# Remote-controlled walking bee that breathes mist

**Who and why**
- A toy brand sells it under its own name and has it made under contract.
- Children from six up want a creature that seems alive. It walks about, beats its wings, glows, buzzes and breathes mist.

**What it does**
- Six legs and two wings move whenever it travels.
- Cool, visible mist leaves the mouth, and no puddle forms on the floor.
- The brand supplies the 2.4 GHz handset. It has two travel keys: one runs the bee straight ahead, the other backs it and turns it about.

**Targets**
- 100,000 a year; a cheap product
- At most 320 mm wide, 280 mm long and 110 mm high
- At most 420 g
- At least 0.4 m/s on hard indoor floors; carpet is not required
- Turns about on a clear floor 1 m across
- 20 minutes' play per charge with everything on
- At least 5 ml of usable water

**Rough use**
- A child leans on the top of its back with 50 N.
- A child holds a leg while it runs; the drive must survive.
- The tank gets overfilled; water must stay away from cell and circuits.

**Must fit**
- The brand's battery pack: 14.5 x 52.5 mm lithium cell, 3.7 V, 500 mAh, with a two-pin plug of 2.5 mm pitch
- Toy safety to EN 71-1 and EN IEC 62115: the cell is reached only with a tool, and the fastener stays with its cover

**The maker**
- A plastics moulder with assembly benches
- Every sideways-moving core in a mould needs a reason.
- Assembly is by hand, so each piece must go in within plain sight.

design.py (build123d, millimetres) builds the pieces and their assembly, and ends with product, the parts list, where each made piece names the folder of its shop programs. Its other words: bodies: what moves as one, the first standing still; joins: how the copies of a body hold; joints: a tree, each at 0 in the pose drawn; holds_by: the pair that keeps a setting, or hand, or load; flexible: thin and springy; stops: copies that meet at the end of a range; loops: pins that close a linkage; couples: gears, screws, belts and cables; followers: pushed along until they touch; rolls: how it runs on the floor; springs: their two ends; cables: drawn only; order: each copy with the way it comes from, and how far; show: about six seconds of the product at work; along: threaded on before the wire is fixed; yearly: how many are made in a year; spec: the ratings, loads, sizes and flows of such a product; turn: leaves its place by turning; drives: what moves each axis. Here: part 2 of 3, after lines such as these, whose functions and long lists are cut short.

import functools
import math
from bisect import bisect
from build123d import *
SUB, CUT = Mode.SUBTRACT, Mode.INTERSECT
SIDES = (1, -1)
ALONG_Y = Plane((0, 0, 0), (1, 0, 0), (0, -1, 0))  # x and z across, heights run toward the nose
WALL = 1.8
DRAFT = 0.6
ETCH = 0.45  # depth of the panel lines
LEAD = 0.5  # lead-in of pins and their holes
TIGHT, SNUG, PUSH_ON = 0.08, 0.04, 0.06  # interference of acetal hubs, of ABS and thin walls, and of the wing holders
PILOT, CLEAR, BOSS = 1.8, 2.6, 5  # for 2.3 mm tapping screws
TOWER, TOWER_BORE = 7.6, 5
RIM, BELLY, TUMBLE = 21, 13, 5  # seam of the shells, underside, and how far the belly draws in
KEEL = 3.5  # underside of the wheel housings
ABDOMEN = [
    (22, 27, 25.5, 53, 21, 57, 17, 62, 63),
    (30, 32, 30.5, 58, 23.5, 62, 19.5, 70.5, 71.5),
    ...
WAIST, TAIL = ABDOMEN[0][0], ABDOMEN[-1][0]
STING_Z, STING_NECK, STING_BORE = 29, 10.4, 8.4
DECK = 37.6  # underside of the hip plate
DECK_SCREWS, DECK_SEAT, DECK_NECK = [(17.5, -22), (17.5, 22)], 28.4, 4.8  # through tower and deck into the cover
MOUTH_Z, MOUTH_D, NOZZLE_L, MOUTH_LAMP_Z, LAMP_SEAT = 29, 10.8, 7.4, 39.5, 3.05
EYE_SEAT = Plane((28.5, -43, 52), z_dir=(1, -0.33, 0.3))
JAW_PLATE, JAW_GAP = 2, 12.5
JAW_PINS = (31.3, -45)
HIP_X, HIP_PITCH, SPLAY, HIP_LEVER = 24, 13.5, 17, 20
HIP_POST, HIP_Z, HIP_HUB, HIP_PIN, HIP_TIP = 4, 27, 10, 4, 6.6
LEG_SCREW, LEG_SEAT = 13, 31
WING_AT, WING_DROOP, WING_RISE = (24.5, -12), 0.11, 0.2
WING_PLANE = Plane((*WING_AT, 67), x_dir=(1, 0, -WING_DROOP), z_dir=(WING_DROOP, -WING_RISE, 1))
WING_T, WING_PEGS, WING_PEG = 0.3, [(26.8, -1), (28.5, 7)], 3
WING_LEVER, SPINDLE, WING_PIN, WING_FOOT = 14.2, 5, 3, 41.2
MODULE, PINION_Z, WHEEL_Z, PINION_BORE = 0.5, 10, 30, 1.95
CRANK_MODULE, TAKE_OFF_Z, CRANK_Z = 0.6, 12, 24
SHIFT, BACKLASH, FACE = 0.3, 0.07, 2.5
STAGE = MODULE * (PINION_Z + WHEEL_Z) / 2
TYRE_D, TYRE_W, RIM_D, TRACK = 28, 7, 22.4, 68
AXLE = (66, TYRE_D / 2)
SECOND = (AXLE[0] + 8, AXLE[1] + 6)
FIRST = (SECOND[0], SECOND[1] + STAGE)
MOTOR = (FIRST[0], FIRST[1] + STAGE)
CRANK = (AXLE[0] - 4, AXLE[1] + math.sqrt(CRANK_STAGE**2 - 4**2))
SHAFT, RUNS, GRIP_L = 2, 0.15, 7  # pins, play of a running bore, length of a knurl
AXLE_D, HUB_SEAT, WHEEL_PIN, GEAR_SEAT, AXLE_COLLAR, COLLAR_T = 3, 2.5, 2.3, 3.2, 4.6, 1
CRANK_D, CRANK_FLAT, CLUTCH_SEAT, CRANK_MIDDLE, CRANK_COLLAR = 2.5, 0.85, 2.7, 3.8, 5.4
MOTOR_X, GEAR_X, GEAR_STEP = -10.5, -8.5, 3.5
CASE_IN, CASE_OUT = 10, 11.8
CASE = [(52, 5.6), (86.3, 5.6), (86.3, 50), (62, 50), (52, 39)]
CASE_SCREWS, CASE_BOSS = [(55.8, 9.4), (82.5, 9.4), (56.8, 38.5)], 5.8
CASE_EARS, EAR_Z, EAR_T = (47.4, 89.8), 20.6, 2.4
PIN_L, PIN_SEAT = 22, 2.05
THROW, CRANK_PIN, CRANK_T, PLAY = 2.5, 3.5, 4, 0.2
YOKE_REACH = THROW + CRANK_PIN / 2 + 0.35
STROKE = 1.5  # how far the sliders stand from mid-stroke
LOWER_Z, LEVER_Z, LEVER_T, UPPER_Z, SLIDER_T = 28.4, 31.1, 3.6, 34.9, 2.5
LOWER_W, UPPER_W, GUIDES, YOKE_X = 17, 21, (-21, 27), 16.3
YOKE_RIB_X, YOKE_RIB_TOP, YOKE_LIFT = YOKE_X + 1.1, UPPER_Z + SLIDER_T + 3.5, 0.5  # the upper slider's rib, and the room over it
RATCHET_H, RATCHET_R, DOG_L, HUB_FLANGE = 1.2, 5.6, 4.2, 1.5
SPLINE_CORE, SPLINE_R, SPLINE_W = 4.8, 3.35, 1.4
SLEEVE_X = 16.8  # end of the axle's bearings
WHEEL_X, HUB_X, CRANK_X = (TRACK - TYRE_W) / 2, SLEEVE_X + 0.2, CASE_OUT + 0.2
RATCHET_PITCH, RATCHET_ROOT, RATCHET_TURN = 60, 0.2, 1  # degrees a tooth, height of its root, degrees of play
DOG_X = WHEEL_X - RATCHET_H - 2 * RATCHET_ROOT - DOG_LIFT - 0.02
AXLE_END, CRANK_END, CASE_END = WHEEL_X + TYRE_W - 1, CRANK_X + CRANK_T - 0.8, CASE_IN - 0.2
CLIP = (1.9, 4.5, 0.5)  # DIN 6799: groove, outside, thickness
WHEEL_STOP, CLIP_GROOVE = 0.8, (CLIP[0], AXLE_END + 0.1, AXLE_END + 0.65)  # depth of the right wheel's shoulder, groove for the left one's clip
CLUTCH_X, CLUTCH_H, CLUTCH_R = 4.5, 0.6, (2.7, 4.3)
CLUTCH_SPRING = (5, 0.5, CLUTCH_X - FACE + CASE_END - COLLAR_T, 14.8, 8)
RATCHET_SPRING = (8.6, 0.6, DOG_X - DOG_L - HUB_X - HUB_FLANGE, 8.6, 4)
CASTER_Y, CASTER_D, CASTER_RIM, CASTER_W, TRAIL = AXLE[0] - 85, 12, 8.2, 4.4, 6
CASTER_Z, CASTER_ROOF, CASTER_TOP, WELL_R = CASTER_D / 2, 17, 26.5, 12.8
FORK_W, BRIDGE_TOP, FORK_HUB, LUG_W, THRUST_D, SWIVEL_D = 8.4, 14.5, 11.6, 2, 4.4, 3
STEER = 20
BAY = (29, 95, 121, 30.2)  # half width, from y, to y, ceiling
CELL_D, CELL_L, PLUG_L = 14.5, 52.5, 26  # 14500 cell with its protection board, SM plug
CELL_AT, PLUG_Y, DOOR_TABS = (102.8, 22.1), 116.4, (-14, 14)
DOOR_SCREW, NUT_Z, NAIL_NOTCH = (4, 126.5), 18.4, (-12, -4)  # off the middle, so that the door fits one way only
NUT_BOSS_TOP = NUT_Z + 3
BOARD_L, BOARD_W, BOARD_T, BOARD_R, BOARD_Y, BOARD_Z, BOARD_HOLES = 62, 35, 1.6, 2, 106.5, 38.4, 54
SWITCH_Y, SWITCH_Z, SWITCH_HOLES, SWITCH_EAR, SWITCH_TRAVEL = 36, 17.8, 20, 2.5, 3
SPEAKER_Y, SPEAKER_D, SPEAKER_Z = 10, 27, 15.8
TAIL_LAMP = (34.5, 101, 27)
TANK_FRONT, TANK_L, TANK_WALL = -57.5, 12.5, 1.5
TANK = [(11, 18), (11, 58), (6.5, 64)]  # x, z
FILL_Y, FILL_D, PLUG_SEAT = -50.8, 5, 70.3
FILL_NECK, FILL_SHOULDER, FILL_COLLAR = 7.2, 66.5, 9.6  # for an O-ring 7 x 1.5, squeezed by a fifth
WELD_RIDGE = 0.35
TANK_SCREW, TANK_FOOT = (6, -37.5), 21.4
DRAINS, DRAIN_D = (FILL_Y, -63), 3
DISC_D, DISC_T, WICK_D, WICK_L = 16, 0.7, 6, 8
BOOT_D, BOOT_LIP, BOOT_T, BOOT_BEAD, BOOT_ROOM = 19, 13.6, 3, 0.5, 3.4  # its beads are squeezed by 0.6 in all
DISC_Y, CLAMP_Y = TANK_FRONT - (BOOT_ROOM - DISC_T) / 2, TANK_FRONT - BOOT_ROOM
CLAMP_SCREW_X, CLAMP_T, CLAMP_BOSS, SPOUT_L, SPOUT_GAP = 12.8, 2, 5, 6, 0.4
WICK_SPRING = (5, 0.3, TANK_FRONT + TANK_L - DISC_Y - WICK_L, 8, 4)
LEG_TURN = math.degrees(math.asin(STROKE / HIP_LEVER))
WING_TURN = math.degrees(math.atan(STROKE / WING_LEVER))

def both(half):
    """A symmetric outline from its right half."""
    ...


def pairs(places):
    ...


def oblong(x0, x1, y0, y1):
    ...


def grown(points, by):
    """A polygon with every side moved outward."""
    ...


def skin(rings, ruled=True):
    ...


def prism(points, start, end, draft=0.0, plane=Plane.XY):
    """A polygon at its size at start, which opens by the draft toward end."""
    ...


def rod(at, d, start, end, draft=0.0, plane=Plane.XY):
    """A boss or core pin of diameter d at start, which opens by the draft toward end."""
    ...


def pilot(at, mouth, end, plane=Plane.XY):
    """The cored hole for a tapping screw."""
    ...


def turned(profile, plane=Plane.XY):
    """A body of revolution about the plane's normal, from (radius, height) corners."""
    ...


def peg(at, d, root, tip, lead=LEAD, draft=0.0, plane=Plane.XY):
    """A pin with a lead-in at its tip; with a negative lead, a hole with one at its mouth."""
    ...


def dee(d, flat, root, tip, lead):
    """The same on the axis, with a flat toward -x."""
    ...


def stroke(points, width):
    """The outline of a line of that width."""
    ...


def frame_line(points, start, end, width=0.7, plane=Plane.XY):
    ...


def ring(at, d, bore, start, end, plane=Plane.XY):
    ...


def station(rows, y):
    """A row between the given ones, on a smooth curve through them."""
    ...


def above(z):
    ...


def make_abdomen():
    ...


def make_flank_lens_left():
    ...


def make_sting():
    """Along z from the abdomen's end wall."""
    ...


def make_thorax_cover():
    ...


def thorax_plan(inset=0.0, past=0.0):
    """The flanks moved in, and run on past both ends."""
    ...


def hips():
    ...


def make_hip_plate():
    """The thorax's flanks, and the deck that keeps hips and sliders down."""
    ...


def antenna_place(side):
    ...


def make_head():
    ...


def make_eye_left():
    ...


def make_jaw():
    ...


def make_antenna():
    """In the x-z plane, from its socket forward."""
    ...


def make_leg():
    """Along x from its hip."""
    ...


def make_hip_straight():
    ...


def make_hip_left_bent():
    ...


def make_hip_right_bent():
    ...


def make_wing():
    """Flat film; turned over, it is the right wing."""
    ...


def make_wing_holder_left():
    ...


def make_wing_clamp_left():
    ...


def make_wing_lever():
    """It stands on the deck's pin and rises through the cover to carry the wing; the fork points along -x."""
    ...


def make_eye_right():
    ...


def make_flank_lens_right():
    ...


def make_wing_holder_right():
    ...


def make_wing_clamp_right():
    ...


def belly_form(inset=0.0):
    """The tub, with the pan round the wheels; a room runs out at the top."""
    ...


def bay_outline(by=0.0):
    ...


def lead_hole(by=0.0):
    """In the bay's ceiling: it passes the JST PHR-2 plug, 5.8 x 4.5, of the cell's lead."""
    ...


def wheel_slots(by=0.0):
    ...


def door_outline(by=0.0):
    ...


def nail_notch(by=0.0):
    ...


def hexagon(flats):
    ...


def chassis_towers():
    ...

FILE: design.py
def make_chassis():
    floor = BELLY + WALL
    w, y0, y1, ceiling = BAY
    within = belly_form(WALL / 2) + above(RIM)
    with BuildPart() as chassis:
        add(belly_form())
        add(belly_form(WALL), mode=SUB)
        # thorax walls: up to the deck at neck and waist, low under the legs
        walls = (prism(thorax_plan(0.55), BELLY + 1, DECK, -DRAFT) & within) - prism(thorax_plan(0.5 + WALL, 2), BELLY, DECK + 1, DRAFT)
        add(walls - prism(oblong(-40, 40, -20.3, 20.3), HIP_Z - 0.3, DECK + 1, 1))
        # hip posts
        for at in hips():
            add(prism(oblong(at[0] - math.copysign(3, at[0]), 1.3 * at[0], at[1] - 3, at[1] + 3), HIP_Z - 0.1, floor - 0.5, DRAFT) & prism(thorax_plan(1.4), BELLY, DECK) & within)
            add(peg(at, HIP_POST, HIP_Z - 1, DECK + WALL - 0.1, draft=-0.5))
            add(rod(at, 3.4, HIP_Z - 2, BELLY - 1, DRAFT), mode=SUB)
        # stepped guides for both sliders
        for y in GUIDES:
            for s in SIDES:
                for x, z in ((4.8, LOWER_Z - 0.05), (LOWER_W / 2 + 0.15, UPPER_Z - 0.05), (UPPER_W / 2 + 0.15, DECK)):
                    add(prism(oblong(s * x, s * 13, y - 0.7, y + 0.7), z, floor - 0.3, 0.5))
        # well of the free wheel, the greased bearing of its spindle, and the two stops that steer in reverse
        well = (0, CASTER_Y)
        add([rod(well, 2 * WELL_R + 3, CASTER_ROOF + 1.6, BELLY + 0.5, 1), rod(well, 2 * WELL_R + 3.4, KEEL, BELLY + 0.5, 1), rod(well, 7, CASTER_TOP, CASTER_ROOF, DRAFT)])
        add([rod(well, 2 * WELL_R, CASTER_ROOF, KEEL - 1, 1), peg(well, SWIVEL_D + RUNS, BELLY, CASTER_TOP, -0.3)], mode=SUB)
        for s, angle in ((-1, STEER), (1, STEER - 180)):
            add(prism(oblong(s * LUG_W / 2, s * (LUG_W / 2 + 1.4), 6, WELL_R + 0.3), BRIDGE_TOP + 0.5, CASTER_ROOF + 0.5).moved(Pos(*well) * Rot(0, 0, angle)))
        # battery bay, with the door's ledge, a cradle rib, the nail notch and the boss for the door's nut
        add(prism(bay_outline(WALL), ceiling + WALL, floor - 0.5, DRAFT))
        add(prism(door_outline(WALL), floor + WALL, floor - 0.5, DRAFT) & within)
        add([rod(DOOR_SCREW, 8.4, NUT_BOSS_TOP, floor, DRAFT), prism(nail_notch(1.4), floor + WALL, floor - 0.5, DRAFT)])
        add([prism(bay_outline(), ceiling, BELLY - 1, DRAFT), prism(door_outline(0.2), floor, BELLY - 2), prism(nail_notch(), floor, BELLY - 2)], mode=SUB)
        add(prism(oblong(-20, 20, CELL_AT[0] + 7.6, CELL_AT[0] + 8.8), floor + 3, ceiling + 0.5, DRAFT))
        add([prism(oblong(x - 0.6, x + 0.6, PLUG_Y - 5, y1 + 0.5), z, ceiling + 0.5, DRAFT) for x, z in ((-PLUG_L / 2 - 0.9, 19.4), (0, floor + 5.9), (PLUG_L / 2 + 0.9, 19.4))])
        add(prism(oblong(CELL_L - w + 0.7, CELL_L - w + 1.9, y0 - 0.5, CELL_AT[0] + 4), CELL_AT[1] + 3, ceiling + 0.5, DRAFT))
        pocket = [[(*p, NUT_Z + h) for p in hexagon(5 - SNUG + more)] for h, more in ((0, 0), (2.5, 0), (3, 0.6))]  # ISO 4032 M2.5
        add([skin(pocket).moved(Pos(*DOOR_SCREW)), rod(DOOR_SCREW, 5.2, floor, floor + 0.9), peg(DOOR_SCREW, 2.8, NUT_Z, floor + 0.9, -0.3)], mode=SUB)
        add([prism(oblong(x - 3.2, x + 3.2, y0 - 4.5, y0 + 0.5), floor, floor + 1.9) for x in DOOR_TABS], mode=SUB)
        add(prism(lead_hole(), ceiling - 1, ceiling + 3), mode=SUB)
        # spilled water stays ahead of a dam and drains; a rib bears the tank, two pads the gearbox
        add(prism(oblong(-36, 36, TANK_SCREW[1] + 0.9, TANK_SCREW[1] + 2.1), floor + 3, floor - 0.5, DRAFT) & within)
        add(prism(oblong(-8, 8, TANK_FRONT + 2, TANK_FRONT + 3.2), TANK[0][1], floor - 0.5, DRAFT))
        add([rod((0, y), DRAIN_D, BELLY - 1, floor + 0.1) for y in DRAINS], mode=SUB)
        add([prism(oblong(s * (CASE_IN - 0.8), s * (CASE_OUT - 0.4), CASE[0][0] + 2, CASE[1][0] - 2), KEEL + 1, CASE[0][1] + 0.08) for s in SIDES])
        # bosses for board, gearbox, switch and tank
        bosses = [(x, BOARD_Y, BOARD_Z, ceiling + 0.5, 7.1) for x in (-BOARD_HOLES / 2, BOARD_HOLES / 2)]
        bosses += [(0, y, EAR_Z, floor - 0.5, 6.3) for y in CASE_EARS]
        bosses += [(s * SWITCH_HOLES / 2, SWITCH_Y, SWITCH_Z + SWITCH_EAR, floor - 0.5, 6.1) for s in SIDES]
        bosses += [(*p, TANK_FOOT, floor - 0.5, 6.9) for p in pairs([TANK_SCREW])]
        for x, y, z, root, depth in bosses:
            add(rod((x, y), BOSS - 0.4, z, root, DRAFT))
            add(pilot((x, y), z, z - depth), mode=SUB)
        # pins that locate the jaw, and sloped ribs that lead the abdomen down on the rim
        add([rod(at, 4.4, RIM, floor - 0.5, DRAFT) & within for at in pairs([JAW_PINS])])
        add([rod(at, 2.4, RIM - 1, RIM + JAW_PLATE - 0.1) for at in pairs([JAW_PINS])])
        for y, gap in ((46, WALL + 0.5), (92, WALL + 0.4), (124, WALL + 2.6)):
            x = station(ABDOMEN, y)[1] - gap
            levels = ((BELLY + 1, 0.1, 0.2), (RIM + 2.5, 0, 0.3), (RIM + 4.5, -0.02, 1.5))
            add([skin([[(*p, z) for p in oblong(s * (x - 3.5 - by), s * (x - less), y - 0.6 - by, y + 0.6 + by)] for z, by, less in levels]) & within for s in SIDES])
        add(prism(oblong(-STING_NECK / 2 + 0.1, STING_NECK / 2 - 0.1, TAIL - 2, TAIL - 0.4), STING_Z - STING_NECK / 2 - 0.1, BELLY + 1, DRAFT) & within)
        # forks for the tail lamps
        for x, y, z in pairs([TAIL_LAMP]):
            add(prism(oblong(math.copysign(w + 1.5, x), x + math.copysign(3.4, x), y, y + 1.5), z + 2.5, floor - 0.5, 0.5))
            add([rod((x, z), 3.06, -y + 1, -y - 3, plane=ALONG_Y), prism(oblong(x - 1.53, x + 1.53, y - 1, y + 3), z, z + 3)], mode=SUB)
        # speaker seat and sound holes
        add(rod((0, SPEAKER_Y), SPEAKER_D + 2.8, SPEAKER_Z + 2.6, floor - 0.5, DRAFT))
        add([rod((0, SPEAKER_Y), SPEAKER_D + 0.2, SPEAKER_Z, 25), rod((0, SPEAKER_Y), SPEAKER_D - 3, floor, 25)], mode=SUB)
        with BuildSketch(Plane.XY.offset(BELLY - 1)):
            with Locations((0, SPEAKER_Y)):
                Circle(1)
                with PolarLocations(4.5, 6):
                    Circle(1)
                with PolarLocations(9, 12):
                    Circle(1)
        extrude(amount=4, mode=SUB)
        # switch recess
        add(prism(oblong(-7.4, 7.4, SWITCH_Y - 5.4, SWITCH_Y + 5.4), SWITCH_Z, floor - 0.5, 1))
        add(prism(oblong(-6, 6, SWITCH_Y - 4, SWITCH_Y + 4), SWITCH_Z - 1.5, BELLY - 1, 3), mode=SUB)
        add(prism(oblong(-3.3, 3.3, SWITCH_Y - 1.8, SWITCH_Y + 1.8), BELLY, 20), mode=SUB)
        # wheel slots
        add([prism(slot, KEEL - 1, BELLY, 0.5) for slot in wheel_slots()], mode=SUB)
        # screw towers
        add([rod(at, DECK_NECK, DECK, DECK_SEAT + 1, DRAFT) for at in pairs(DECK_SCREWS)])
        for x, y, z in chassis_towers():
            add(rod((x, y), TOWER, z, BELLY + 0.5, DRAFT) & within)
            add([rod((x, y), TOWER_BORE, z - WALL, BELLY - 1, DRAFT), rod((x, y), CLEAR, z - 3, max(z, DECK) + 1)], mode=SUB)
    return chassis.part


def make_battery_door():
    with BuildPart() as door:
        add(prism(door_outline(), BELLY, BELLY + WALL))
        for x in DOOR_TABS:
            add([prism(oblong(x - 3, x + 3, BAY[1] - 4.2, BAY[1] - 0.6), BELLY + WALL, BELLY + WALL + 1.2), prism(oblong(x - 3, x + 3, BAY[1] - 1.9, BAY[1] - 0.6), BELLY + 1, BELLY + WALL + 0.5)])
        # the captive screw's hole, and a rebate for the nail
        add([rod(DOOR_SCREW, 2.7, BELLY, BELLY + WALL), prism(nail_notch(), BELLY + WALL / 2, BELLY + WALL)], mode=SUB)
        with BuildSketch(Plane.XY.offset(BELLY)):
            with Locations([(0, BAY[2] - 3 * k) for k in (1, 2, 3)]):
                SlotOverall(14, 1.2)
        extrude(amount=ETCH, mode=SUB)
    return door.part


def gear_outline(module, teeth, shift):
    """Involute teeth at 20 degrees, the first on +x; the pinions' tips are shortened, to stay blunt."""
    angle, pitch = math.radians(20), module * teeth / 2
    base, tip, root = pitch * math.cos(angle), pitch + module * (shift + (0.85 if shift > 0 else 1)), pitch - module * (1.25 - shift)
    thick = module * (math.pi / 2 + 2 * shift * math.tan(angle)) - BACKLASH
    involute = lambda a: math.tan(a) - a
    half = lambda r: thick / 2 / pitch + involute(angle) - involute(math.acos(min(base / r, 1)))
    at = lambda r, k, side: Vector(r, 0).rotate(Axis.Z, 360 * k / teeth + side * math.degrees(half(r)))
    start, edges = max(base, root), []
    for k in range(teeth):
        for side in SIDES:
            edges.append(Edge.make_three_point_arc(*(at(r, k, side) for r in (start, (start + tip) / 2, tip))))
            if root < start:
                edges.append(Edge.make_line(at(root, k, side), at(start, k, side)))
        edges += [Edge.make_line(at(tip, k, -1), at(tip, k, 1)), Edge.make_line(at(root, k, 1), at(root, k + 1, -1))]
    return Face(Wire(edges))


def bore(d, start, end):
    """A shaft's bore with a lead-in at both ends."""
    return turned([(0, start), (d / 2 + 0.3, start), (d / 2, start + 0.3), (d / 2, end - 0.3), (d / 2 + 0.3, end), (0, end)])


def make_pinion():
    with BuildPart() as pinion:
        extrude(gear_outline(MODULE, PINION_Z, SHIFT), 4, dir=(0, 0, 1))
        add(bore(PINION_BORE, 0, 4), mode=SUB)
    return pinion.part


def make_compound_gear():
    with BuildPart() as gear:
        extrude(gear_outline(MODULE, WHEEL_Z, -SHIFT), FACE, dir=(0, 0, 1))
        extrude(gear_outline(MODULE, PINION_Z, SHIFT), 2 * GEAR_STEP, dir=(0, 0, 1))
        add(bore(SHAFT + RUNS, 0, 2 * GEAR_STEP), mode=SUB)
    return gear.part


def make_axle_gear():
    length = CASE_END - COLLAR_T - GEAR_X - 2 * GEAR_STEP
    with BuildPart() as gear:
        extrude(gear_outline(MODULE, WHEEL_Z, -SHIFT), FACE, dir=(0, 0, 1))
        extrude(gear_outline(CRANK_MODULE, TAKE_OFF_Z, SHIFT), 2 * GEAR_STEP, dir=(0, 0, 1))
        add(rod((0, 0), 5.7, length, FACE, DRAFT))
        add([bore(GEAR_SEAT - TIGHT, length - GRIP_L, length), rod((0, 0), GEAR_SEAT + 0.2, length - GRIP_L + 0.2, 0, DRAFT)], mode=SUB)
    return gear.part


def clutch_teeth(play=0.0, past=0.0):
    """Six V ridges that point down from z = 0."""
    ridge = prism([(-0.9 - play, 0.1), (-0.2 - play, -CLUTCH_H - play), (0.2 + play, -CLUTCH_H - play), (0.9 + play, 0.1)], CLUTCH_R[0] - past, CLUTCH_R[1] + past, plane=Plane.YZ)
    return [ridge.rotate(Axis.Z, 60 * k) for k in range(6)]


def make_crank_gear():
    with BuildPart() as gear:
        extrude(gear_outline(CRANK_MODULE, CRANK_Z, -SHIFT), FACE, dir=(0, 0, -1))
        # the grooves run on past the ridges, whose corners swing as they climb out
        add(clutch_teeth(0.03, 0.9), mode=SUB)
        add(bore(CRANK_MIDDLE + RUNS, -FACE, 0), mode=SUB)
    return gear.part


def make_clutch_hub():
    length = CASE_END - CLUTCH_X
    with BuildPart() as hub:
        add([rod((0, 0), 2 * CLUTCH_R[1] + 0.6, 0, 2), rod((0, 0), 5.6, length, 1, DRAFT)])
        add(clutch_teeth())
        add(bore(CLUTCH_SEAT - TIGHT, 0, length), mode=SUB)
    return hub.part


def make_crank():
    with BuildPart() as crank:
        add(rod((0, 0), 8.8, CRANK_T, 0, DRAFT))
        add(peg((THROW, 0), CRANK_PIN, 1, CRANK_T + 3, 0.4))
        add(dee(CRANK_D - TIGHT, CRANK_FLAT - TIGHT / 2, CRANK_END - CRANK_X, 0, -0.3), mode=SUB)
    return crank.part


def splines(play, start, end):
    """Four radial splines on a core, drafted toward end."""
    r, w = SPLINE_R + play, SPLINE_W / 2 + play
    return rod((0, 0), SPLINE_CORE + 2 * play, start, end, 0.5).fuse(*(prism(oblong(-a, a, -b, b), start, end, 0.5) for a, b in ((r, w), (w, r))))


def make_ratchet_hub():
    length = WHEEL_X - 0.2 - HUB_X
    with BuildPart() as hub:
        add(rod((0, 0), 9.4, 0, HUB_FLANGE))
        add(splines(0, length, 1))
        add([rod((0, 0), HUB_SEAT - TIGHT, 0, length), peg((0, 0), AXLE_D + 0.05, length - GRIP_L, 0, -0.3, 0.5)], mode=SUB)
    return hub.part


def ratchet_teeth():
    """A crown of saw teeth on z = 0; their upright faces look the way of the turn about +z."""
    ramp = []
    for k in range(5):
        top = RATCHET_ROOT + RATCHET_H * (1 - k / 4)
        ramp.append([Vector(r, 0, z).rotate(Axis.Z, -RATCHET_PITCH * k / 4) for r, z in oblong(RATCHET_R - 1.6, RATCHET_R - 0.1, -0.2, top)])
    return [skin(ramp, False).rotate(Axis.Z, angle) for angle in range(0, 360, RATCHET_PITCH)]


def make_ratchet_dog():
    """It slides on the hub's greased splines."""
    with BuildPart() as dog:
        add([rod((0, 0), 2 * RATCHET_R, -2, 0), rod((0, 0), 9.4, -DOG_L, -1)])
        add(ratchet_teeth())
        add([splines(0.11, 0, -DOG_L), peg((0, 0), SPLINE_CORE, -1, -DOG_L, -0.8)], mode=SUB)
    return dog.part


def wheel_blank():
    """From its inner face outward: web, rim with a bead for the tyre, and hub."""
    r, mid = RIM_D / 2, TYRE_W / 2
    return turned([(0, 0), (r - 0.05, 0), (r, mid - 1), (r + 0.4, mid - 0.5), (r + 0.4, mid + 0.5), (r, mid + 1), (r - 0.05, TYRE_W), (r - 1.4, TYRE_W), (r - 1.5, 1.6), (2.9, 1.6), (2.8, TYRE_W - 1), (0, TYRE_W - 1)])


def make_drive_wheel():
    with BuildPart() as wheel:
        add(wheel_blank())
        add([rod((0, 0), HUB_SEAT - SNUG, 0, TYRE_W), peg((0, 0), AXLE_D + 0.1, WHEEL_STOP, 0, -0.3)], mode=SUB)
    return wheel.part


def make_ratchet_wheel():
    with BuildPart() as wheel:
        add(wheel_blank())
        add([tooth.rotate(Axis.X, 180) for tooth in ratchet_teeth()])
        add(bore(WHEEL_PIN + RUNS, 0, TYRE_W - 1), mode=SUB)
    return wheel.part


def make_tyre():
    r, mid = RIM_D / 2 - 0.15, TYRE_W / 2
    with BuildPart() as tyre:
        with BuildSketch(Plane.XZ) as section:
            Polygon((r, 0), (TYRE_D / 2, 0), (TYRE_D / 2, TYRE_W), (r, TYRE_W), (r, mid + 1), (r + 0.4, mid + 0.5), (r + 0.4, mid - 0.5), (r, mid - 1), align=None)
            fillet(section.vertices().group_by(Axis.X)[-1], 1)
        revolve(axis=Axis.Z)
    return tyre.part


def shaft_profile(start, *steps):
    """From its (diameter, end) lengths: the ends are chamfered, small steps are lead-in cones and large ones shoulders."""
    (first, _), (last, tip) = steps[0], steps[-1]
    points = [(0, start), (first / 2 - 0.3, start), (first / 2, start + 0.3)]
    for (d, end), (after, _) in zip(steps, steps[1:]):
        cone = 0.4 * (abs(after - d) < 0.4)
        points += [(d / 2, end - cone * (d > after)), (after / 2, end + cone * (d < after))]
    return [*points, (last / 2, tip - 0.3), (last / 2 - 0.3, tip), (0, tip)]


def axle_steps():
    """Each hub passes only thinner lengths on the way to its own knurl, and stops on a shoulder."""
    collar, hub = CASE_END - COLLAR_T, WHEEL_X - 0.2
    return -AXLE_END, (HUB_SEAT, -WHEEL_X - WHEEL_STOP), (AXLE_D, collar - GRIP_L), (GEAR_SEAT, collar), (AXLE_COLLAR, CASE_END), (AXLE_D, hub - GRIP_L), (HUB_SEAT, hub), (WHEEL_PIN, CLIP_GROOVE[2] + 0.8)


def crank_steps():
    """The collar seats the clutch spring; the hub stops on the shoulder."""
    return -CRANK_END, (CRANK_D, -CASE_END), (CRANK_COLLAR, COLLAR_T - CASE_END), (CRANK_MIDDLE, CLUTCH_X), (CLUTCH_SEAT, CASE_END), (CRANK_D, CRANK_END)


def caster_pin_steps():
    return -FORK_W / 2, (SHAFT, FORK_W / 2), (3.6, FORK_W / 2 + 1)


def swivel_steps():
    return FORK_HUB + 0.2, (HUB_SEAT, CASTER_ROOF - 0.05), (SWIVEL_D, CASTER_TOP + 0.2), (5, CASTER_TOP + 1.2)


def make_axle():
    with BuildPart() as axle:
        add(turned(shaft_profile(*axle_steps())))
        add(ring((0, 0), AXLE_D, *CLIP_GROOVE), mode=SUB)
    return axle.part


def make_crank_shaft():
    with BuildPart() as shaft:
        add(turned(shaft_profile(*crank_steps())))
        # opposite flats set the cranks half a turn apart
        add([prism(oblong(s * CRANK_FLAT, s * CRANK_D, -CRANK_D, CRANK_D), s * CRANK_X, s * CRANK_END) for s in SIDES], mode=SUB)
    return shaft.part


def make_caster_pin():
    with BuildPart() as pin:
        add(turned(shaft_profile(*caster_pin_steps())))
    return pin.part


def make_caster_spindle():
    with BuildPart() as spindle:
        add(turned(shaft_profile(*swivel_steps())))
    return spindle.part


def coil(outer, wire, length):
    with BuildPart() as spring:
        with BuildSketch():
            Circle(outer / 2)
            Circle(outer / 2 - wire, mode=SUB)
        extrude(amount=length)
    return spring.part


def make_clutch_spring():
    return coil(*CLUTCH_SPRING[:3])


def make_ratchet_spring():
    return coil(*RATCHET_SPRING[:3])


def make_wick_spring():
    return coil(*WICK_SPRING[:3])


def motor_can(start, end, play=0.0, draft=0.0):
    """The section of a 130 motor, along x."""
    return rod(MOTOR, 20 + 2 * play, start, end, draft, Plane.YZ) & prism(oblong(MOTOR[0] - 15, MOTOR[0] + 15, MOTOR[1] - 7.5 - play, MOTOR[1] + 7.5 + play), start, end, draft, Plane.YZ)


def gear_window(side):
    return prism(oblong(AXLE[0] - 5.5, AXLE[0] + 5.5, CASE[0][1] - 1.6, CASE[0][1] + 2.4), side * 3, -side, DRAFT, Plane.YZ)


def case_half(side):
    """A tray from the gearbox's middle to one side, with screw bosses and mounting ears."""
    tray = prism(CASE, 0, side * CASE_OUT, -DRAFT, Plane.YZ) - prism(grown(CASE, -1.6), 0, side * CASE_IN, -DRAFT, Plane.YZ)
    tray -= gear_window(side)
    tray += rod(AXLE, 6, side * SLEEVE_X, side * (CASE_OUT - 0.5), DRAFT, Plane.YZ)
    for y, wall in zip(CASE_EARS, (CASE[0][0] + 1, CASE[1][0] - 1)):
        tray += prism(oblong(y + math.copysign(2.6, y - wall), wall, EAR_Z, EAR_Z + EAR_T), 0, side * 4, -DRAFT, Plane.YZ)
        tray -= rod((0, y), CLEAR, EAR_Z - 1, EAR_Z + 3)
    return tray.fuse(*(rod(at, CASE_BOSS, 0, side * (CASE_IN + 0.5), DRAFT, Plane.YZ) for at in CASE_SCREWS))


def shaft_bores(side):
    """Both are greased. The axle's bears at the sleeve's outer end and opens inward."""
    return [rod(AXLE, AXLE_D + RUNS, side * SLEEVE_X, 0, 0.5, Plane.YZ), peg(CRANK, CRANK_D + RUNS, side * CASE_OUT, side * CASE_IN, -0.3, plane=Plane.YZ)]


def make_gearbox_right():
    back = MOTOR_X - 25.1
    with BuildPart() as case:
        add(case_half(-1))
        # motor pocket; three undrafted ribs with a lead-in, one under the can and two on its shoulders, keep the pinion in mesh
        add(motor_can(back - 1.6, -CASE_IN - 0.5, 1.5, DRAFT))
        rib = prism(oblong(MOTOR[0] - 0.15, MOTOR[0] + 0.15, MOTOR[1] + 6, MOTOR[1] + 11), -CASE_IN - 0.3, back - 1, 0.5, Plane.YZ)
        ribs = [rib.rotate(Axis((0, *MOTOR), (1, 0, 0)), angle) for angle in (-55, 55, 180)]
        add(motor_can(back, -CASE_IN + 0.1, 0.1, DRAFT).cut(*ribs), mode=SUB)
        add([motor_can(back, -CASE_IN, 0.01), motor_can(-CASE_IN - 1.5, -CASE_IN - 0.3, 0.01, 15)], mode=SUB)
        add(rod(MOTOR, 10.15, back - 2, back + 1, DRAFT, Plane.YZ), mode=SUB)
        add([prism(oblong(MOTOR[0] + s * 6.3, MOTOR[0] + s * 8.7, MOTOR[1] - 1.5, MOTOR[1] + 1.5), back - 2, back + 1, DRAFT, Plane.YZ) for s in SIDES], mode=SUB)
        # spacers, cut to half shells where the wheel before passes
        add(rod(FIRST, 4.6, GEAR_X - 0.2, -CASE_IN - 0.5, DRAFT, Plane.YZ))
        for k, (at, before, d) in enumerate(((SECOND, FIRST, 4.6), (AXLE, SECOND, 5.8))):
            x = GEAR_X + k * GEAR_STEP
            add(rod(at, d, x + GEAR_STEP - 0.2, -CASE_IN - 0.5, DRAFT, Plane.YZ) - rod(before, 2 * STAGE - 0.3, x - 0.5, 0, DRAFT, Plane.YZ))
        add([rod(at, PIN_SEAT, -PIN_L / 2 - 0.05, 0, 0.5, Plane.YZ) for at in (FIRST, SECOND)], mode=SUB)
        add(shaft_bores(-1), mode=SUB)
        add([rod(at, 3.7, 0, 1.5, -DRAFT, Plane.YZ) for at in CASE_SCREWS])
        add([pilot(at, 1.5, -CASE_IN, Plane.YZ) for at in CASE_SCREWS], mode=SUB)
    return case.part


def make_gearbox_left():
    with BuildPart() as case:
        add(case_half(1))
        for k, at in enumerate((FIRST, SECOND)):
            add(rod(at, 4.6, GEAR_X + (k + 2) * GEAR_STEP + 0.2, CASE_IN + 0.5, 0.5, Plane.YZ))
            add(rod(at, PIN_SEAT, PIN_L / 2 + 0.1, -5, 0.5, Plane.YZ), mode=SUB)
        # posts that keep the motor in its pocket
        add([rod((MOTOR[0] + s * 6.2, MOTOR[1] + 2), 2.8, MOTOR_X + 0.05, CASE_IN + 0.5, 0.5, Plane.YZ) for s in SIDES])
        add(shaft_bores(1), mode=SUB)
        add([rod(at, 3.85, 0, 1.7, plane=Plane.YZ) for at in CASE_SCREWS], mode=SUB)
        add([rod(at, CLEAR, 1.7, CASE_OUT, 0.5, Plane.YZ) for at in CASE_SCREWS], mode=SUB)
    return case.part


def slider_plate(width, side, z):
    """The guided strip, and its dog leg back to the crank on one side."""
    w, out = width / 2, YOKE_X + 2.2
    return prism([(side * x, y) for x, y in ((-w, GUIDES[0] - 5), (w, GUIDES[0] - 5), (w, 34), (out, 45), (out, 54), (14, 54), (13, 48), (7, 48), (-w, 33))], z, z + SLIDER_T)


def yoke(side, foot, z, top):
    """An upright plate beside the crank, drafted away from the strip at z."""
    return slab_up(oblong(side * YOKE_X, side * (YOKE_X + 2.15), CRANK[0] - 12, CRANK[0] + 9), foot, z, top)


def yoke_slot(foot=CRANK[1] - YOKE_REACH):
    half = (CRANK_PIN + PLAY) / 2
    return prism(oblong(-40, 40, CRANK[0] - half, CRANK[0] + half), CRANK[1] + YOKE_REACH, foot, 0.5)


def slab_up(points, foot, parting, top):
    lean = math.tan(math.radians(DRAFT))
    return skin([[(*p, z) for p in grown(points, -abs(z - parting) * lean)] for z in (foot, parting, top)])


def pin_slots(rows, mouth, end):
    """Cross slots for the hips' pins, with a lead-in at the mouth."""
    with BuildSketch(Plane((0, 0, mouth), (1, 0, 0), (0, 0, end - mouth)), mode=Mode.PRIVATE) as slots:
        with Locations(pairs([(HIP_X - HIP_LEVER + 0.1, k * HIP_PITCH) for k in rows])):
            SlotCenterToCenter(0.6, HIP_PIN + PLAY + 2 * LEAD)
    funnels = extrude(slots.sketch, LEAD, taper=45, mode=Mode.PRIVATE)
    throats = funnels.faces().filter_by(Plane.XY).group_by(SortBy.AREA)[0]
    return [funnels, extrude(throats, abs(end - mouth), (0, 0, end - mouth), mode=Mode.PRIVATE)]


def make_lower_slider():
    """Works the middle legs; drawn at mid-stroke."""
    with BuildPart() as slider:
        add([slider_plate(LOWER_W, -1, LOWER_Z), yoke(-1, CRANK[1] - YOKE_REACH - 1.9, LOWER_Z, CRANK[1] + YOKE_REACH + 1.9)])
        add([yoke_slot(), *pin_slots([0], LOWER_Z + SLIDER_T, LOWER_Z)], mode=SUB)
    return slider.part


def make_upper_slider():
    """Works the front and rear legs and the wings; drawn at mid-stroke."""
    x, y, foot = WING_AT[0] - WING_LEVER, WING_AT[1], CRANK[1] - YOKE_REACH
    with BuildPart() as slider:
        add([slider_plate(UPPER_W, 1, UPPER_Z), yoke(1, foot, UPPER_Z, UPPER_Z + SLIDER_T)])
        # the open yoke has a lead-in for the crank's pin
        half = (CRANK_PIN + PLAY) / 2
        add([yoke_slot(5), prism(oblong(-40, 40, CRANK[0] - half, CRANK[0] + half), foot + 1, foot, 45)], mode=SUB)
        # a rib stiffens the dog leg
        spine = [(UPPER_W / 2 - 1.1, 26), (UPPER_W / 2 - 1.1, 34.4), (YOKE_RIB_X, 45.4), (YOKE_RIB_X, CRANK[0] + 5)]
        add(prism(stroke(spine, 1.7), YOKE_RIB_TOP, UPPER_Z + 1, DRAFT))
        with BuildSketch(Plane.XY.offset(UPPER_Z)):
            with Locations((0, y)):
                SlotCenterToCenter(2 * x, 5.4)
        extrude(amount=SLIDER_T)
        for s in SIDES:
            add([rod((s * x, y), 3.7, WING_FOOT - 0.4, UPPER_Z + 1, DRAFT), peg((s * x, y), WING_PIN, WING_FOOT - 1, WING_FOOT + 3.2)])
        add(pin_slots(SIDES, UPPER_Z, UPPER_Z + SLIDER_T), mode=SUB)
    return slider.part


def make_caster_fork():
    w, under, top = FORK_W / 2, BRIDGE_TOP - 1.8, CASTER_ROOF - 0.05
    with BuildPart() as fork:
        add(prism(oblong(-w, w, -3.5, TRAIL + 3.2), under, BRIDGE_TOP))
        for s in SIDES:
            cheek = prism([(TRAIL - 2.4, CASTER_Z - 2.6), (TRAIL + 2.4, CASTER_Z - 2.6), (TRAIL + 3.1, under), (-1, under)], s * 2.6, s * w, plane=Plane.YZ)
            add(cheek & prism(oblong(s * 2.75, s * (w - 0.15), -12, 12), CASTER_Z - 3, under, DRAFT))
        # hub, the small greased boss that alone touches the roof, and the lug that meets the stops
        add([peg((0, 0), 6.4, top - 0.6, FORK_HUB, 0.6), rod((0, 0), THRUST_D, top - 1, top)])
        add(prism(oblong(-LUG_W / 2, LUG_W / 2, 6.5, TRAIL + 3), BRIDGE_TOP, top - 0.5))
        add([rod((TRAIL, CASTER_Z), SHAFT - SNUG, -5, 5, plane=Plane.YZ), rod((0, 0), HUB_SEAT - TIGHT, FORK_HUB, top)], mode=SUB)
    return fork.part


def make_caster_wheel():
    r, w, hole = CASTER_RIM / 2, CASTER_W / 2, (SHAFT + RUNS) / 2
    with BuildPart() as wheel:
        with BuildSketch(Plane.XZ):
            half = [(0.4, r + 0.3), (0.8, r), (w, r), (w, r - 1), (1, r - 1.1), (1, 2.2), (w + 0.3, 2.1), (w + 0.3, hole + 0.3), (w, hole)]
            Polygon(*((radius, z) for z, radius in both(half)), align=None)
        revolve(axis=Axis.Z)
    return wheel.part


def make_caster_tyre():
    r, w = CASTER_RIM / 2 - 0.1, CASTER_W / 2
    with BuildPart() as tyre:
        with BuildSketch(Plane.XZ):
            with BuildLine():
                Polyline(*((radius, z) for z, radius in both([(0.4, r + 0.3), (0.8, r), (w, r), (w, CASTER_D / 2 - 0.7)][::-1])))
                ThreePointArc((CASTER_D / 2 - 0.7, w), (CASTER_D / 2, 0), (CASTER_D / 2 - 0.7, -w))
            make_face()
        revolve(axis=Axis.Z)
    return tyre.part


def filler():
    return rod((0, FILL_Y), FILL_D, TANK[-1][1] - TANK_WALL - 0.5, PLUG_SEAT, DRAFT)


def make_tank():
    """Open at the back; the mist disc's boot seats on its front, and its neck comes up through the head."""
    front, back, seat = -TANK_FRONT, -TANK_FRONT - TANK_L, -CLAMP_Y
    mouth = (0, MOUTH_Z)
    with BuildPart() as tank:
        add(prism(both(TANK), back, front, -DRAFT, ALONG_Y))
        add([rod((0, FILL_Y), FILL_COLLAR - 0.3, FILL_SHOULDER, TANK[-1][1] - 1, 1), peg((0, FILL_Y), FILL_NECK, FILL_SHOULDER, PLUG_SEAT, 0.3)])
        add([rod((s * CLAMP_SCREW_X, MOUTH_Z), BOSS, seat, front - CLAMP_BOSS, DRAFT, ALONG_Y) for s in SIDES])
        add(prism(grown(both(TANK), -TANK_WALL), back, front - TANK_WALL, -DRAFT, ALONG_Y), mode=SUB)
        add(ring(mouth, BOOT_D + 2.4, BOOT_D + 0.2, front - 0.5, seat - 0.6, ALONG_Y))
        add(rod(mouth, WICK_D + 2.4, front - 4.4, front - 1, DRAFT, ALONG_Y))
        add(peg(mouth, WICK_D + 0.3, front - 5, front, -LEAD, -DRAFT, ALONG_Y), mode=SUB)
        add([pilot((s * CLAMP_SCREW_X, MOUTH_Z), seat, seat - 7.1, ALONG_Y) for s in SIDES], mode=SUB)
        add(filler(), mode=SUB)
    return tank.part


def make_tank_lid():
    back = -TANK_FRONT - TANK_L
    x, y = TANK_SCREW
    with BuildPart() as lid:
        add(prism(both(TANK), back, back - TANK_WALL, plane=ALONG_Y))
        add(frame_line(grown(both(TANK), -TANK_WALL - 0.05), back - 0.5, back + 1, 1, ALONG_Y))
        # energy director: a 60 degree ridge all round, drawn as moulded, which melts into the tank's rim; the flash runs into the groove beside it
        seam = lambda by, h: [ALONG_Y.from_local_coords((*p, back + h)) for p in grown(both(TANK), by - TANK_WALL / 2)]
        add(skin([seam(0.25, 0), seam(0.03, WELD_RIDGE)]) - skin([seam(-0.25, 0), seam(-0.03, WELD_RIDGE)]))
        add(frame_line(grown(both(TANK), 0.45 - TANK_WALL), back - 0.3, back, 0.5, ALONG_Y), mode=SUB)
        add(rod((0, MOUTH_Z), WICK_SPRING[0] - 1.2, back + 2, back - 0.5, 2, ALONG_Y))
        # foot
        add(prism(oblong(-x - 3, x + 3, TANK_FOOT, TANK_FOOT + WALL), back - 1, -y - 3, -DRAFT, ALONG_Y))
        add([rod((s * x, y), CLEAR, TANK_FOOT - 1, TANK_FOOT + 3) for s in SIDES], mode=SUB)
    return lid.part


def make_disc_clamp():
    """From the boot forward; it stands clear of the disc."""
    with BuildPart() as clamp:
        with BuildSketch():
            Circle(BOOT_D / 2 + 1.2)
            SlotCenterToCenter(2 * CLAMP_SCREW_X, 8)
            with Locations(pairs([(CLAMP_SCREW_X, 0)])):
                Circle(CLEAR / 2, mode=SUB)
            # window over the disc's solder pads, and the slit that its leads are laid through
            with Locations((0, -5.9)):
                SlotOverall(5, 1.8, mode=SUB)
            with Locations((0, -BOOT_D / 2)):
                Rectangle(1.1, 7, mode=SUB)
        extrude(amount=CLAMP_T)
        add(rod((0, 0), 9.4, SPOUT_L, 1, DRAFT))
        add(rod((0, 0), 6.4, 0, SPOUT_L, 1), mode=SUB)
    return clamp.part

def make_nozzle():
    """From the clamp's spout forward; it stands clear of the spout, so that the head lifts off."""
    lip = NOZZLE_L
    with BuildPart() as nozzle:
        with BuildSketch(Plane.XZ):
            with BuildLine():
                Polyline((5.3, lip + 0.6), (4.3, lip - 0.4), (3.6, SPOUT_GAP), (MOUTH_D / 2 - 0.1, SPOUT_GAP), (MOUTH_D / 2, lip), (6.7, lip), (6.7, lip + 0.6))
                ThreePointArc((6.7, lip + 0.6), (6, lip + 1.2), (5.3, lip + 0.6))
            make_face()
        revolve(axis=Axis.Z)
    return nozzle.part


def make_gasket():
    """A soft boot that holds the disc by its rim alone, from both sides; drawn free, about the disc's middle."""
    r, lip, t = DISC_D / 2, BOOT_LIP / 2, BOOT_T / 2
    half = [(t - 0.3, BOOT_D / 2), (t, BOOT_D / 2 - 0.3), (t, r + 0.1), (t + BOOT_BEAD, r - 0.3), (t + BOOT_BEAD, r - 0.6), (t, r - 1), (t, lip), (DISC_T / 2, lip), (DISC_T / 2, r)]
    with BuildPart() as gasket:
        with BuildSketch(Plane.XZ):
            Polygon(*((radius, z) for z, radius in both(half)), align=None)
        revolve(axis=Axis.Z)
    return gasket.part


def make_fill_plug():
    depth = 4.5
    with BuildPart() as plug:
        with BuildSketch():
            Circle(4.8)
            with Locations((0, -4)):
                SlotOverall(7, 4, rotation=90)
        extrude(amount=1.6)
        add(turned([(0, -depth), (FILL_D / 2 - 0.3, -depth), (FILL_D / 2 + 0.3, 0.8 - depth), (FILL_D / 2 + 0.3, 0.5), (0, 0.5)]))
        add([rod((0, 0), 2.4, -depth, 0.6), rod((0, 0), 0.5, -1, 2)], mode=SUB)  # a vent so fine that it holds water back
    return plug.part


def make_board():
    with BuildPart() as board:
        with BuildSketch():
            RectangleRounded(BOARD_L, BOARD_W, BOARD_R)
            with Locations(pairs([(BOARD_HOLES / 2, 0)])):
                Circle(1.35, mode=SUB)
        extrude(amount=BOARD_T)
    return board.part


# Bought parts
def make_motor():
    back = MOTOR_X - 25
    with BuildPart() as motor:
        add([motor_can(back, MOTOR_X), rod(MOTOR, 10, back - 2, back, plane=Plane.YZ), rod(MOTOR, 6, MOTOR_X, MOTOR_X + 1.6, plane=Plane.YZ)])
        add([prism(oblong(MOTOR[0] + s * 7.3, MOTOR[0] + s * 7.7, MOTOR[1] - 1, MOTOR[1] + 1), back - 3.6, back, plane=Plane.YZ) for s in SIDES])
        add([rod(MOTOR, SHAFT + 0.05, back - 1, MOTOR_X + 2, plane=Plane.YZ), rod(MOTOR, 13, back + 4.9, MOTOR_X - 4.9, plane=Plane.YZ)], mode=SUB)
    return motor.part


def make_rotor():
    with BuildPart() as rotor:
        add([rod((0, 0), SHAFT, -25.9, 9.5), rod((0, 0), 12.6, -20, -5)])
    return rotor.part


def screw(length):
    with BuildPart() as part:
        add(turned([(0, -length), (0.25, -length), (1.15, 1.84 - length), (1.15, 0), (2.2, 0), (2.2, 1.1), (1.45, 1.9), (0, 1.9)]))
        with BuildSketch(Plane.XY.offset(0.8)):
            Rectangle(2.4, 0.55)
            Rectangle(0.55, 2.4)
        extrude(amount=2, mode=SUB)
    return part.part


def make_gear_pin():
    with BuildPart() as pin:
        add(turned(shaft_profile(0, (SHAFT, PIN_L))))
    return pin.part


def make_door_screw():
    """Its neck slides in the door, and a retaining washer on the neck keeps it there."""
    with BuildPart() as part:
        add(turned([(0, -8), (0.95, -8), (1.25, -7.7), (1.25, -5), (0.95, -5), (0.95, 0), (2.5, 0), (2.5, 0.9), (1.45, 2.1), (0, 2.1)]))
        with BuildSketch(Plane.XY.offset(0.8)):
            Rectangle(2.6, 0.6)
            Rectangle(0.6, 2.6)
        extrude(amount=2, mode=SUB)
    return part.part


def make_door_washer():
    with BuildPart() as washer:
        add(ring((0, 0), 5, 2.05, 0, 0.8))
    return washer.part


def make_door_nut():
    with BuildPart() as nut:
        add(prism(hexagon(5), 0, 2))
        add(turned([(1.25, 0), (2.5, 0), (3, 0.4), (3, 1.6), (2.5, 2), (1.25, 2)]), mode=CUT)
    return nut.part


def make_clip():
    groove, outside, thickness = CLIP
    with BuildPart() as clip:
        with BuildSketch():
            Circle(outside / 2)
            Circle(groove / 2, mode=SUB)
            Rectangle(outside, 0.85 * groove, align=(Align.MIN, Align.CENTER), mode=SUB)
        extrude(amount=thickness)
    return clip.part


def make_filler_ring():
    with BuildPart() as seal:
        Torus(4.25, 0.75)
    return seal.part


def make_lamp():
    with BuildPart() as lamp:
        add([rod((0, 0), 3.8, 0, 1), rod((0, 0), 3, 1, 3.66)])
        with Locations((0, 0, 3.66)):
            Sphere(1.5)
        with Locations([(s * 1.25, 0, -2) for s in SIDES]):
            Box(0.5, 0.5, 4)
    return lamp.part


def make_switch():
    with BuildPart() as switch:
        add([prism(oblong(-5.5, 5.5, -2.9, 2.9), 0, 5), prism(oblong(-SWITCH_HOLES / 2 - 2.5, SWITCH_HOLES / 2 + 2.5, -2.9, 2.9), SWITCH_EAR, SWITCH_EAR + 0.5)])
        add([prism(oblong(3 * k - 0.2, 3 * k + 0.2, -0.8, 0.8), 5, 7) for k in (-1, 0, 1)])
        add([rod((s * SWITCH_HOLES / 2, 0), 2.5, 0, 5) for s in SIDES], mode=SUB)
        add([prism(oblong(-3.05, 3.05, -1.55, 1.55), 0, 1), prism(oblong(-4.05, 4.05, -2.05, 2.05), 0.45, 2.55)], mode=SUB)
    return switch.part


def make_switch_knob():
    with BuildPart() as knob:
        add([prism(oblong(-1.5, 1.5, -1.5, 1.5), -4.4, 1), prism(oblong(-2.5, 2.5, -2, 2), 0.5, 2.5)])
    return knob.part


def make_speaker():
    r = SPEAKER_D / 2
    with BuildPart() as speaker:
        add(turned([(0, 1.2), (r - 2, 0), (r, 0), (r, 2), (r - 3, 2.8), (6.5, 2.8), (6.5, 5), (0, 5)]))
    return speaker.part


def make_cell():
    with BuildPart() as cell:
        Cylinder(CELL_D / 2, CELL_L, align=(Align.CENTER, Align.CENTER, Align.MIN))
        fillet(cell.edges().filter_by(GeomType.CIRCLE), 0.8)
    return cell.part


def make_battery_plug():
    # the cell's plug and the bee's socket, mated, as one body
    with BuildPart() as plug:
        add([prism(oblong(-PLUG_L / 2, PLUG_L / 2, -3, 3), 0, 5.8), prism(oblong(-3, 7, -4.3, 4.3), 0, 5.8)])
    return plug.part


def make_mist_disc():
    with BuildPart() as disc:
        add(rod((0, 0), DISC_D, 0, DISC_T))
        add(rod((0, 0), 6, 0.15, 1), mode=SUB)
    return disc.part


def make_wick():
    with BuildPart() as wick:
        add(rod((0, 0), WICK_D, 0, WICK_L))
    return wick.part


# Places
def across(at, x, turn=0.0, side=1):
    """On an axis that runs across the bee at (y, z); side -1 turns the piece to face right."""
    return Plane.YZ.location * Pos(*at, x) * Rot(0, 0, turn) * Rot(90 - 90 * side, 0, 0)


def forward(x, y, z):
    return ALONG_Y.location * Pos(x, z, -y)


def meshed(turn, driver, teeth, driven, mate):
    """The turn at which a gear's gap faces its driver's tooth."""
    line = math.degrees(math.atan2(driven[1] - driver[1], driven[0] - driver[0]))
    return line + 180 + 180 / mate - (turn - line) * teeth / mate


def hip_place(side, k):
    angle = k * SPLAY + (LEG_TURN if k else -LEG_TURN)
    return Pos(side * HIP_X, k * HIP_PITCH) * Rot(0, 0, angle if side > 0 else 180 - angle)


def eye_lamp_place(side):
    x, y, z = EYE_SEAT.origin
    return across((y, z), side * (x - EYE_LAMP_BACK), 0, side)


def from_below(x, y, z):
    return Pos(x, y, z) * Rot(180, 0, 0)


FIRST_TURN = meshed(0, MOTOR, PINION_Z, FIRST, WHEEL_Z)
SECOND_TURN = meshed(FIRST_TURN, FIRST, PINION_Z, SECOND, WHEEL_Z)
AXLE_TURN = meshed(SECOND_TURN, SECOND, PINION_Z, AXLE, WHEEL_Z)
CRANK_GEAR_TURN = meshed(AXLE_TURN, AXLE, TAKE_OFF_Z, CRANK, CRANK_Z)
CRANK_TURN = math.degrees(math.acos(STROKE / THROW))
EYE_LAMP_BACK, MOUTH_LAMP_Y, CELL_X = 3.85, -70.15, 0.5 - BAY[0]
RIGHT_WING = Plane((-WING_AT[0], WING_AT[1], WING_PLANE.origin.Z), (-1, 0, -WING_DROOP), (WING_DROOP, WING_RISE, -1)).offset(-WING_T)
LEGS = [(side, k) for side in SIDES for k in (-1, 0, 1)]

# JST PH sockets on the board: x, y of the middle, pins
SOCKETS = {
    "motor": (-26, -13.2, 2), "speaker": (-18, -13.2, 2), "head": (-5, -13.2, 6), "switch": (7, -13.2, 2), "disc": (26.5, -13.2, 2),
    "cell": (-24, 9.5, 2), "right tail": (-16, 14, 2), "left tail": (26, 9, 2),
}
SOCKET_PITCH = 2


def socket_pin(name, k):
    x, y, pins = SOCKETS[name]
    return x + SOCKET_PITCH * (k - (pins - 1) / 2), y


def lead(d, colour, *points):
    """A wire through these points."""
    p = [Vector(*point) for point in points]
    ways = [(b - a).normalized() for a, b in zip(p, p[1:])]
    ways = [ways[0], *((a + b).normalized() for a, b in zip(ways, ways[1:])), ways[-1]]
    return {"d": d, "finish": f"{colour} plastic", "through": [["frame", [round(v, 2) for v in a], [round(v, 3) for v in w]] for a, w in zip(p, ways)]}


def plugged(name, k, d, *points):
    x, y = socket_pin(name, k)
    return lead(d, ("red", "black")[k % 2], *((x, BOARD_Y + y, BOARD_Z + BOARD_T + h) for h in (0, 6, 9.5)), *points)


def wiring():
    wires, lane = [], lambda k: 1.1 * (k - 3.5)
    over_deck = lambda k: [(lane(k), 60, 58.5), (lane(k), 36, 49), (lane(k), 20, 44), (lane(k), -24, 44)]
    for k, s in enumerate((-1, 1)):
        tab = MOTOR[0] - s * 7.5
        wires.append(plugged("motor", k, 1.2, (-27.5 + s, 90, 56), (-31 + 2 * s, tab + 3, 59.5), (-37, tab, 56), (MOTOR_X - 28, tab, 50), (MOTOR_X - 28, tab, MOTOR[1] + 1)))
        wires.append(plugged("speaker", k, 0.8, (-18 + s, 87, 57), (-18 + s, 64, 58), (-21.5 + s * 0.6, 52, 47), (-21.5 + s * 0.6, 48, 31), (-21 + s * 0.6, 44.5, 26.5), (-15, 42.5 - s * 0.6, 25), (-6, 40 - s, 26.5), (-2 + s * 0.6, 31, 26), (s * 2 - 1, 24, 23.5), (s * 3, SPEAKER_Y + 8.5, SPEAKER_Z + 2.8)))
        wires.append(plugged("switch", k, 1.2, (11 + s, 90.5 + s, 54), (19 + s, 84 + s, 53.5), (24 + s * 0.7, 62, 50), (21.3 + s * 0.7, 45, 42), (21.3 + s * 0.7, 38, 31), (14, SWITCH_Y + s * 1.6, 26), (7, SWITCH_Y + s * 1.6, 25.8), (1.5 + s * 1.5, SWITCH_Y + s * 0.8, SWITCH_Z + 6.5)))
        # cell to its plug, and the plug's other half to the board
        wires.append(lead(1.2, ("red", "black")[k], (CELL_X + CELL_L, CELL_AT[0], CELL_AT[1] - 3 + s), (27, CELL_AT[0] + 4, 18.5 + s), (26.8, PLUG_Y - 5.3, 17.5 + s), (22.3, PLUG_Y + s - 0.3, 17.5), (17, PLUG_Y + s * 1.25, 17.5), (PLUG_L / 2, PLUG_Y + s * 1.25, 17.5)))
        wires.append(plugged("cell", k, 1.2, (-27.6 + s / 2, 114.5 + s, 51.8), (-32.4, 115 + s, 45), (-32.3, PLUG_Y + s, 38.5), (-26.5, PLUG_Y + s, 33.5), (-24.5, PLUG_Y + s, 28), (-23, PLUG_Y + s, 21.5), (-18, PLUG_Y + s * 1.25, 17.7), (-PLUG_L / 2, PLUG_Y + s * 1.25, 17.5)))
        for name, side, rise in (("right tail", -1, (-18.5 + s, 114, 56)), ("left tail", 1, (27 + s, 111, 53.5))):
            x, y, z = TAIL_LAMP
            wires.append(plugged(name, k, 0.8, rise, (side * 32.5 + s, 100, 50), (side * x + s * 1.25, 91, 39), (side * x + s * 1.25, 91, 31), (side * x + s * 1.25, y - 5, z)))
        # the disc has a lead and plug of its own, laid on the open deck and round the tank to its lower edge
        round_tank = [(8 + s * 0.6, -33, 42), (13.3, -42, 41 + s * 0.6), (13.3, -56, 39 + s * 0.6), (9.5 + s * 0.6, -66, 33), (7, -67.5 + s * 0.6, 22.6), (s * 1.2 + 0.5, -65.5, 22.4), (s * 1.2, CLAMP_Y - CLAMP_T, MOUTH_Z - 5.9)]
        wires.append(plugged("disc", k, 0.8, (23 + s, 88 - s * 0.6, 58), (9 + s * 0.6, 73, 59.5), *over_deck(6 + k), *round_tank, (s * 1.2, DISC_Y - DISC_T, MOUTH_Z - 5.9)))
    # right eye, mouth lamp and left eye; a loop in the head lets it be lifted off and laid aside
    for k in range(6):
        s, side = 2 * (k % 2) - 1, (-1, -1, 1)[k // 2]
        loop = [(lane(k), y, z) for y, z in ((-28.5, 48), (-29.5, 60), (-33, 64), (-36.5, 60), (-36.5, 38))]
        rise = [(lane(k) + side * 4, -38 - k % 4 * 0.9, 33), (lane(k) / 2 + side * 9, -38.5 - k % 4 * 0.9, 38)]
        eye = [(side * 13, -40 + s * 0.6, 49), (side * 16, EYE_SEAT.origin.Y + 1.2 + s * 0.6, 52), (side * (EYE_SEAT.origin.X - EYE_LAMP_BACK - 4), EYE_SEAT.origin.Y + s * 1.25, EYE_SEAT.origin.Z)]
        mouth = [(-13.3, -45, 44.5 + s * 0.6), (-13.3, -55, 44.5 + s * 0.6), (-9, -62, 44 + s * 0.6), (s * 1.25 - 2, -64, 42), (s * 1.25, MOUTH_LAMP_Y + 4, MOUTH_LAMP_Z)]
        wires.append(plugged("head", k, 0.8, (lane(k) * 1.4 - 2, 86, 57.5), *over_deck(k), *loop, *rise, *(eye, mouth, eye)[k // 2]))
    return wires


if __name__ == "__main__":
    leg, wing, antenna, tyre, lamp = make_leg(), make_wing(), make_antenna(), make_tyre(), make_lamp()
    straight, left_bent, right_bent = make_hip_straight(), make_hip_left_bent(), make_hip_right_bent()
    gear, crank, wing_lever, gear_pin = make_compound_gear(), make_crank(), make_wing_lever(), make_gear_pin()
    short, medium, long = screw(6), screw(8), screw(18)
    floor = BELLY + WALL
    assembly = Compound(children=[
        make_chassis(),  # Chassis-1
        make_abdomen(),  # Abdomen-1
        make_head(),  # Head-1
        make_jaw(),  # Jaw-1
        make_thorax_cover(),  # Thorax cover-1
        make_hip_plate(),  # Hip plate-1
        make_eye_left(),  # Left eye-1
        make_eye_right(),  # Right eye-1
        make_flank_lens_left(),  # Left flank lens-1
        make_flank_lens_right(),  # Right flank lens-1
        Plane((0, TAIL, STING_Z), (1, 0, 0), (0, 1, 0)).location * make_sting(),  # Sting-1
        *[antenna_place(side) * antenna for side in SIDES],  # Antenna
        make_battery_door(),  # Battery door-1
        *[hip_place(side, k) * leg for side, k in LEGS],  # Leg
        *[hip_place(side, 0) * straight for side in SIDES],  # Middle hip
        *[hip_place(side, side) * left_bent for side in SIDES],  # Left-bent hip
        *[hip_place(side, -side) * right_bent for side in SIDES],  # Right-bent hip
        *[hip_place(side, k) * from_below(LEG_SCREW, 0, LEG_SEAT - WALL) * medium for side, k in LEGS],  # Leg screw
        *[plane.location * wing for plane in (WING_PLANE, RIGHT_WING)],  # Wing
        make_wing_holder_left(),  # Left wing holder-1
        make_wing_holder_right(),  # Right wing holder-1
        make_wing_clamp_left(),  # Left wing clamp-1
        make_wing_clamp_right(),  # Right wing clamp-1
        *[Pos(side * WING_AT[0], WING_AT[1]) * Rot(0, 0, 90 - side * (90 - WING_TURN)) * wing_lever for side in SIDES],  # Wing lever
        Pos(0, STROKE) * make_lower_slider(),  # Lower slider-1
        Pos(0, -STROKE) * make_upper_slider(),  # Upper slider-1
        make_gearbox_right(),  # Gearbox right-1
        make_gearbox_left(),  # Gearbox left-1
        *[across(at, CASE_OUT) * long for at in CASE_SCREWS],  # Gearbox screw
        make_motor(),  # Motor-1
        across(MOTOR, MOTOR_X) * make_rotor(),  # Motor rotor-1
        across(MOTOR, GEAR_X - 0.2) * make_pinion(),  # Pinion-1
        *[across(at, -PIN_L / 2) * gear_pin for at in (FIRST, SECOND)],  # Gear pin
        across(FIRST, GEAR_X, FIRST_TURN) * gear,  # Compound gear-1
        across(SECOND, GEAR_X + GEAR_STEP, SECOND_TURN) * gear,  # Compound gear-2
        across(AXLE, GEAR_X + 2 * GEAR_STEP, AXLE_TURN) * make_axle_gear(),  # Axle gear-1
        across(AXLE, 0) * make_axle(),  # Axle-1
        across(AXLE, HUB_X) * make_ratchet_hub(),  # Ratchet hub-1
        across(AXLE, HUB_X + HUB_FLANGE) * make_ratchet_spring(),  # Ratchet spring-1
        across(AXLE, DOG_X) * make_ratchet_dog(),  # Ratchet dog-1
        across(AXLE, WHEEL_X, RATCHET_TURN) * make_ratchet_wheel(),  # Ratchet wheel-1
        across(AXLE, CLIP_GROOVE[1] + 0.02) * make_clip(),  # Axle clip-1
        across(AXLE, -WHEEL_X, 0, -1) * make_drive_wheel(),  # Drive wheel-1
        *[across(AXLE, side * WHEEL_X, 0, side) * tyre for side in SIDES],  # Tyre
        across(CRANK, 0, CRANK_TURN) * make_crank_shaft(),  # Crank shaft-1
        across(CRANK, CLUTCH_X, CRANK_GEAR_TURN) * make_crank_gear(),  # Crank gear-1
        across(CRANK, CLUTCH_X, CRANK_GEAR_TURN) * make_clutch_hub(),  # Clutch hub-1
        across(CRANK, COLLAR_T - CASE_END) * make_clutch_spring(),  # Clutch spring-1
        *[across(CRANK, side * CRANK_X, CRANK_TURN + 90 + 90 * side, side) * crank for side in SIDES],  # Crank
        Pos(0, CASTER_Y) * make_caster_fork(),  # Caster fork-1
        across((CASTER_Y + TRAIL, CASTER_Z), 0) * make_caster_wheel(),  # Caster wheel-1
        across((CASTER_Y + TRAIL, CASTER_Z), 0) * make_caster_tyre(),  # Caster tyre-1
        across((CASTER_Y + TRAIL, CASTER_Z), 0) * make_caster_pin(),  # Caster pin-1
        Pos(0, CASTER_Y) * make_caster_spindle(),  # Caster spindle-1
        make_tank(),  # Tank-1
        make_tank_lid(),  # Tank lid-1
        Pos(0, FILL_Y, FILL_SHOULDER + 0.75) * make_filler_ring(),  # Filler ring-1
        Pos(0, FILL_Y, PLUG_SEAT) * make_fill_plug(),  # Fill plug-1
        forward(0, TANK_FRONT + TANK_L, MOUTH_Z) * make_wick_spring(),  # Wick spring-1
        forward(0, DISC_Y + WICK_L, MOUTH_Z) * make_wick(),  # Wick-1
        forward(0, DISC_Y - DISC_T / 2, MOUTH_Z) * make_gasket(),  # Disc gasket-1
        forward(0, DISC_Y, MOUTH_Z) * make_mist_disc(),  # Mist disc-1
        forward(0, CLAMP_Y, MOUTH_Z) * make_disc_clamp(),  # Disc clamp-1
        forward(0, CLAMP_Y - SPOUT_L, MOUTH_Z) * make_nozzle(),  # Mouth nozzle-1
        *[forward(side * CLAMP_SCREW_X, CLAMP_Y - CLAMP_T, MOUTH_Z) * medium for side in SIDES],  # Clamp screw
        *[Pos(*at, TANK_FOOT + WALL) * medium for at in pairs([TANK_SCREW])],  # Tank screw
        Pos(0, BOARD_Y, BOARD_Z) * make_board(),  # Main board-1
        *[Pos(side * BOARD_HOLES / 2, BOARD_Y, BOARD_Z + BOARD_T) * medium for side in SIDES],  # Board screw
        Pos(0, SWITCH_Y, SWITCH_Z) * make_switch(),  # Switch-1
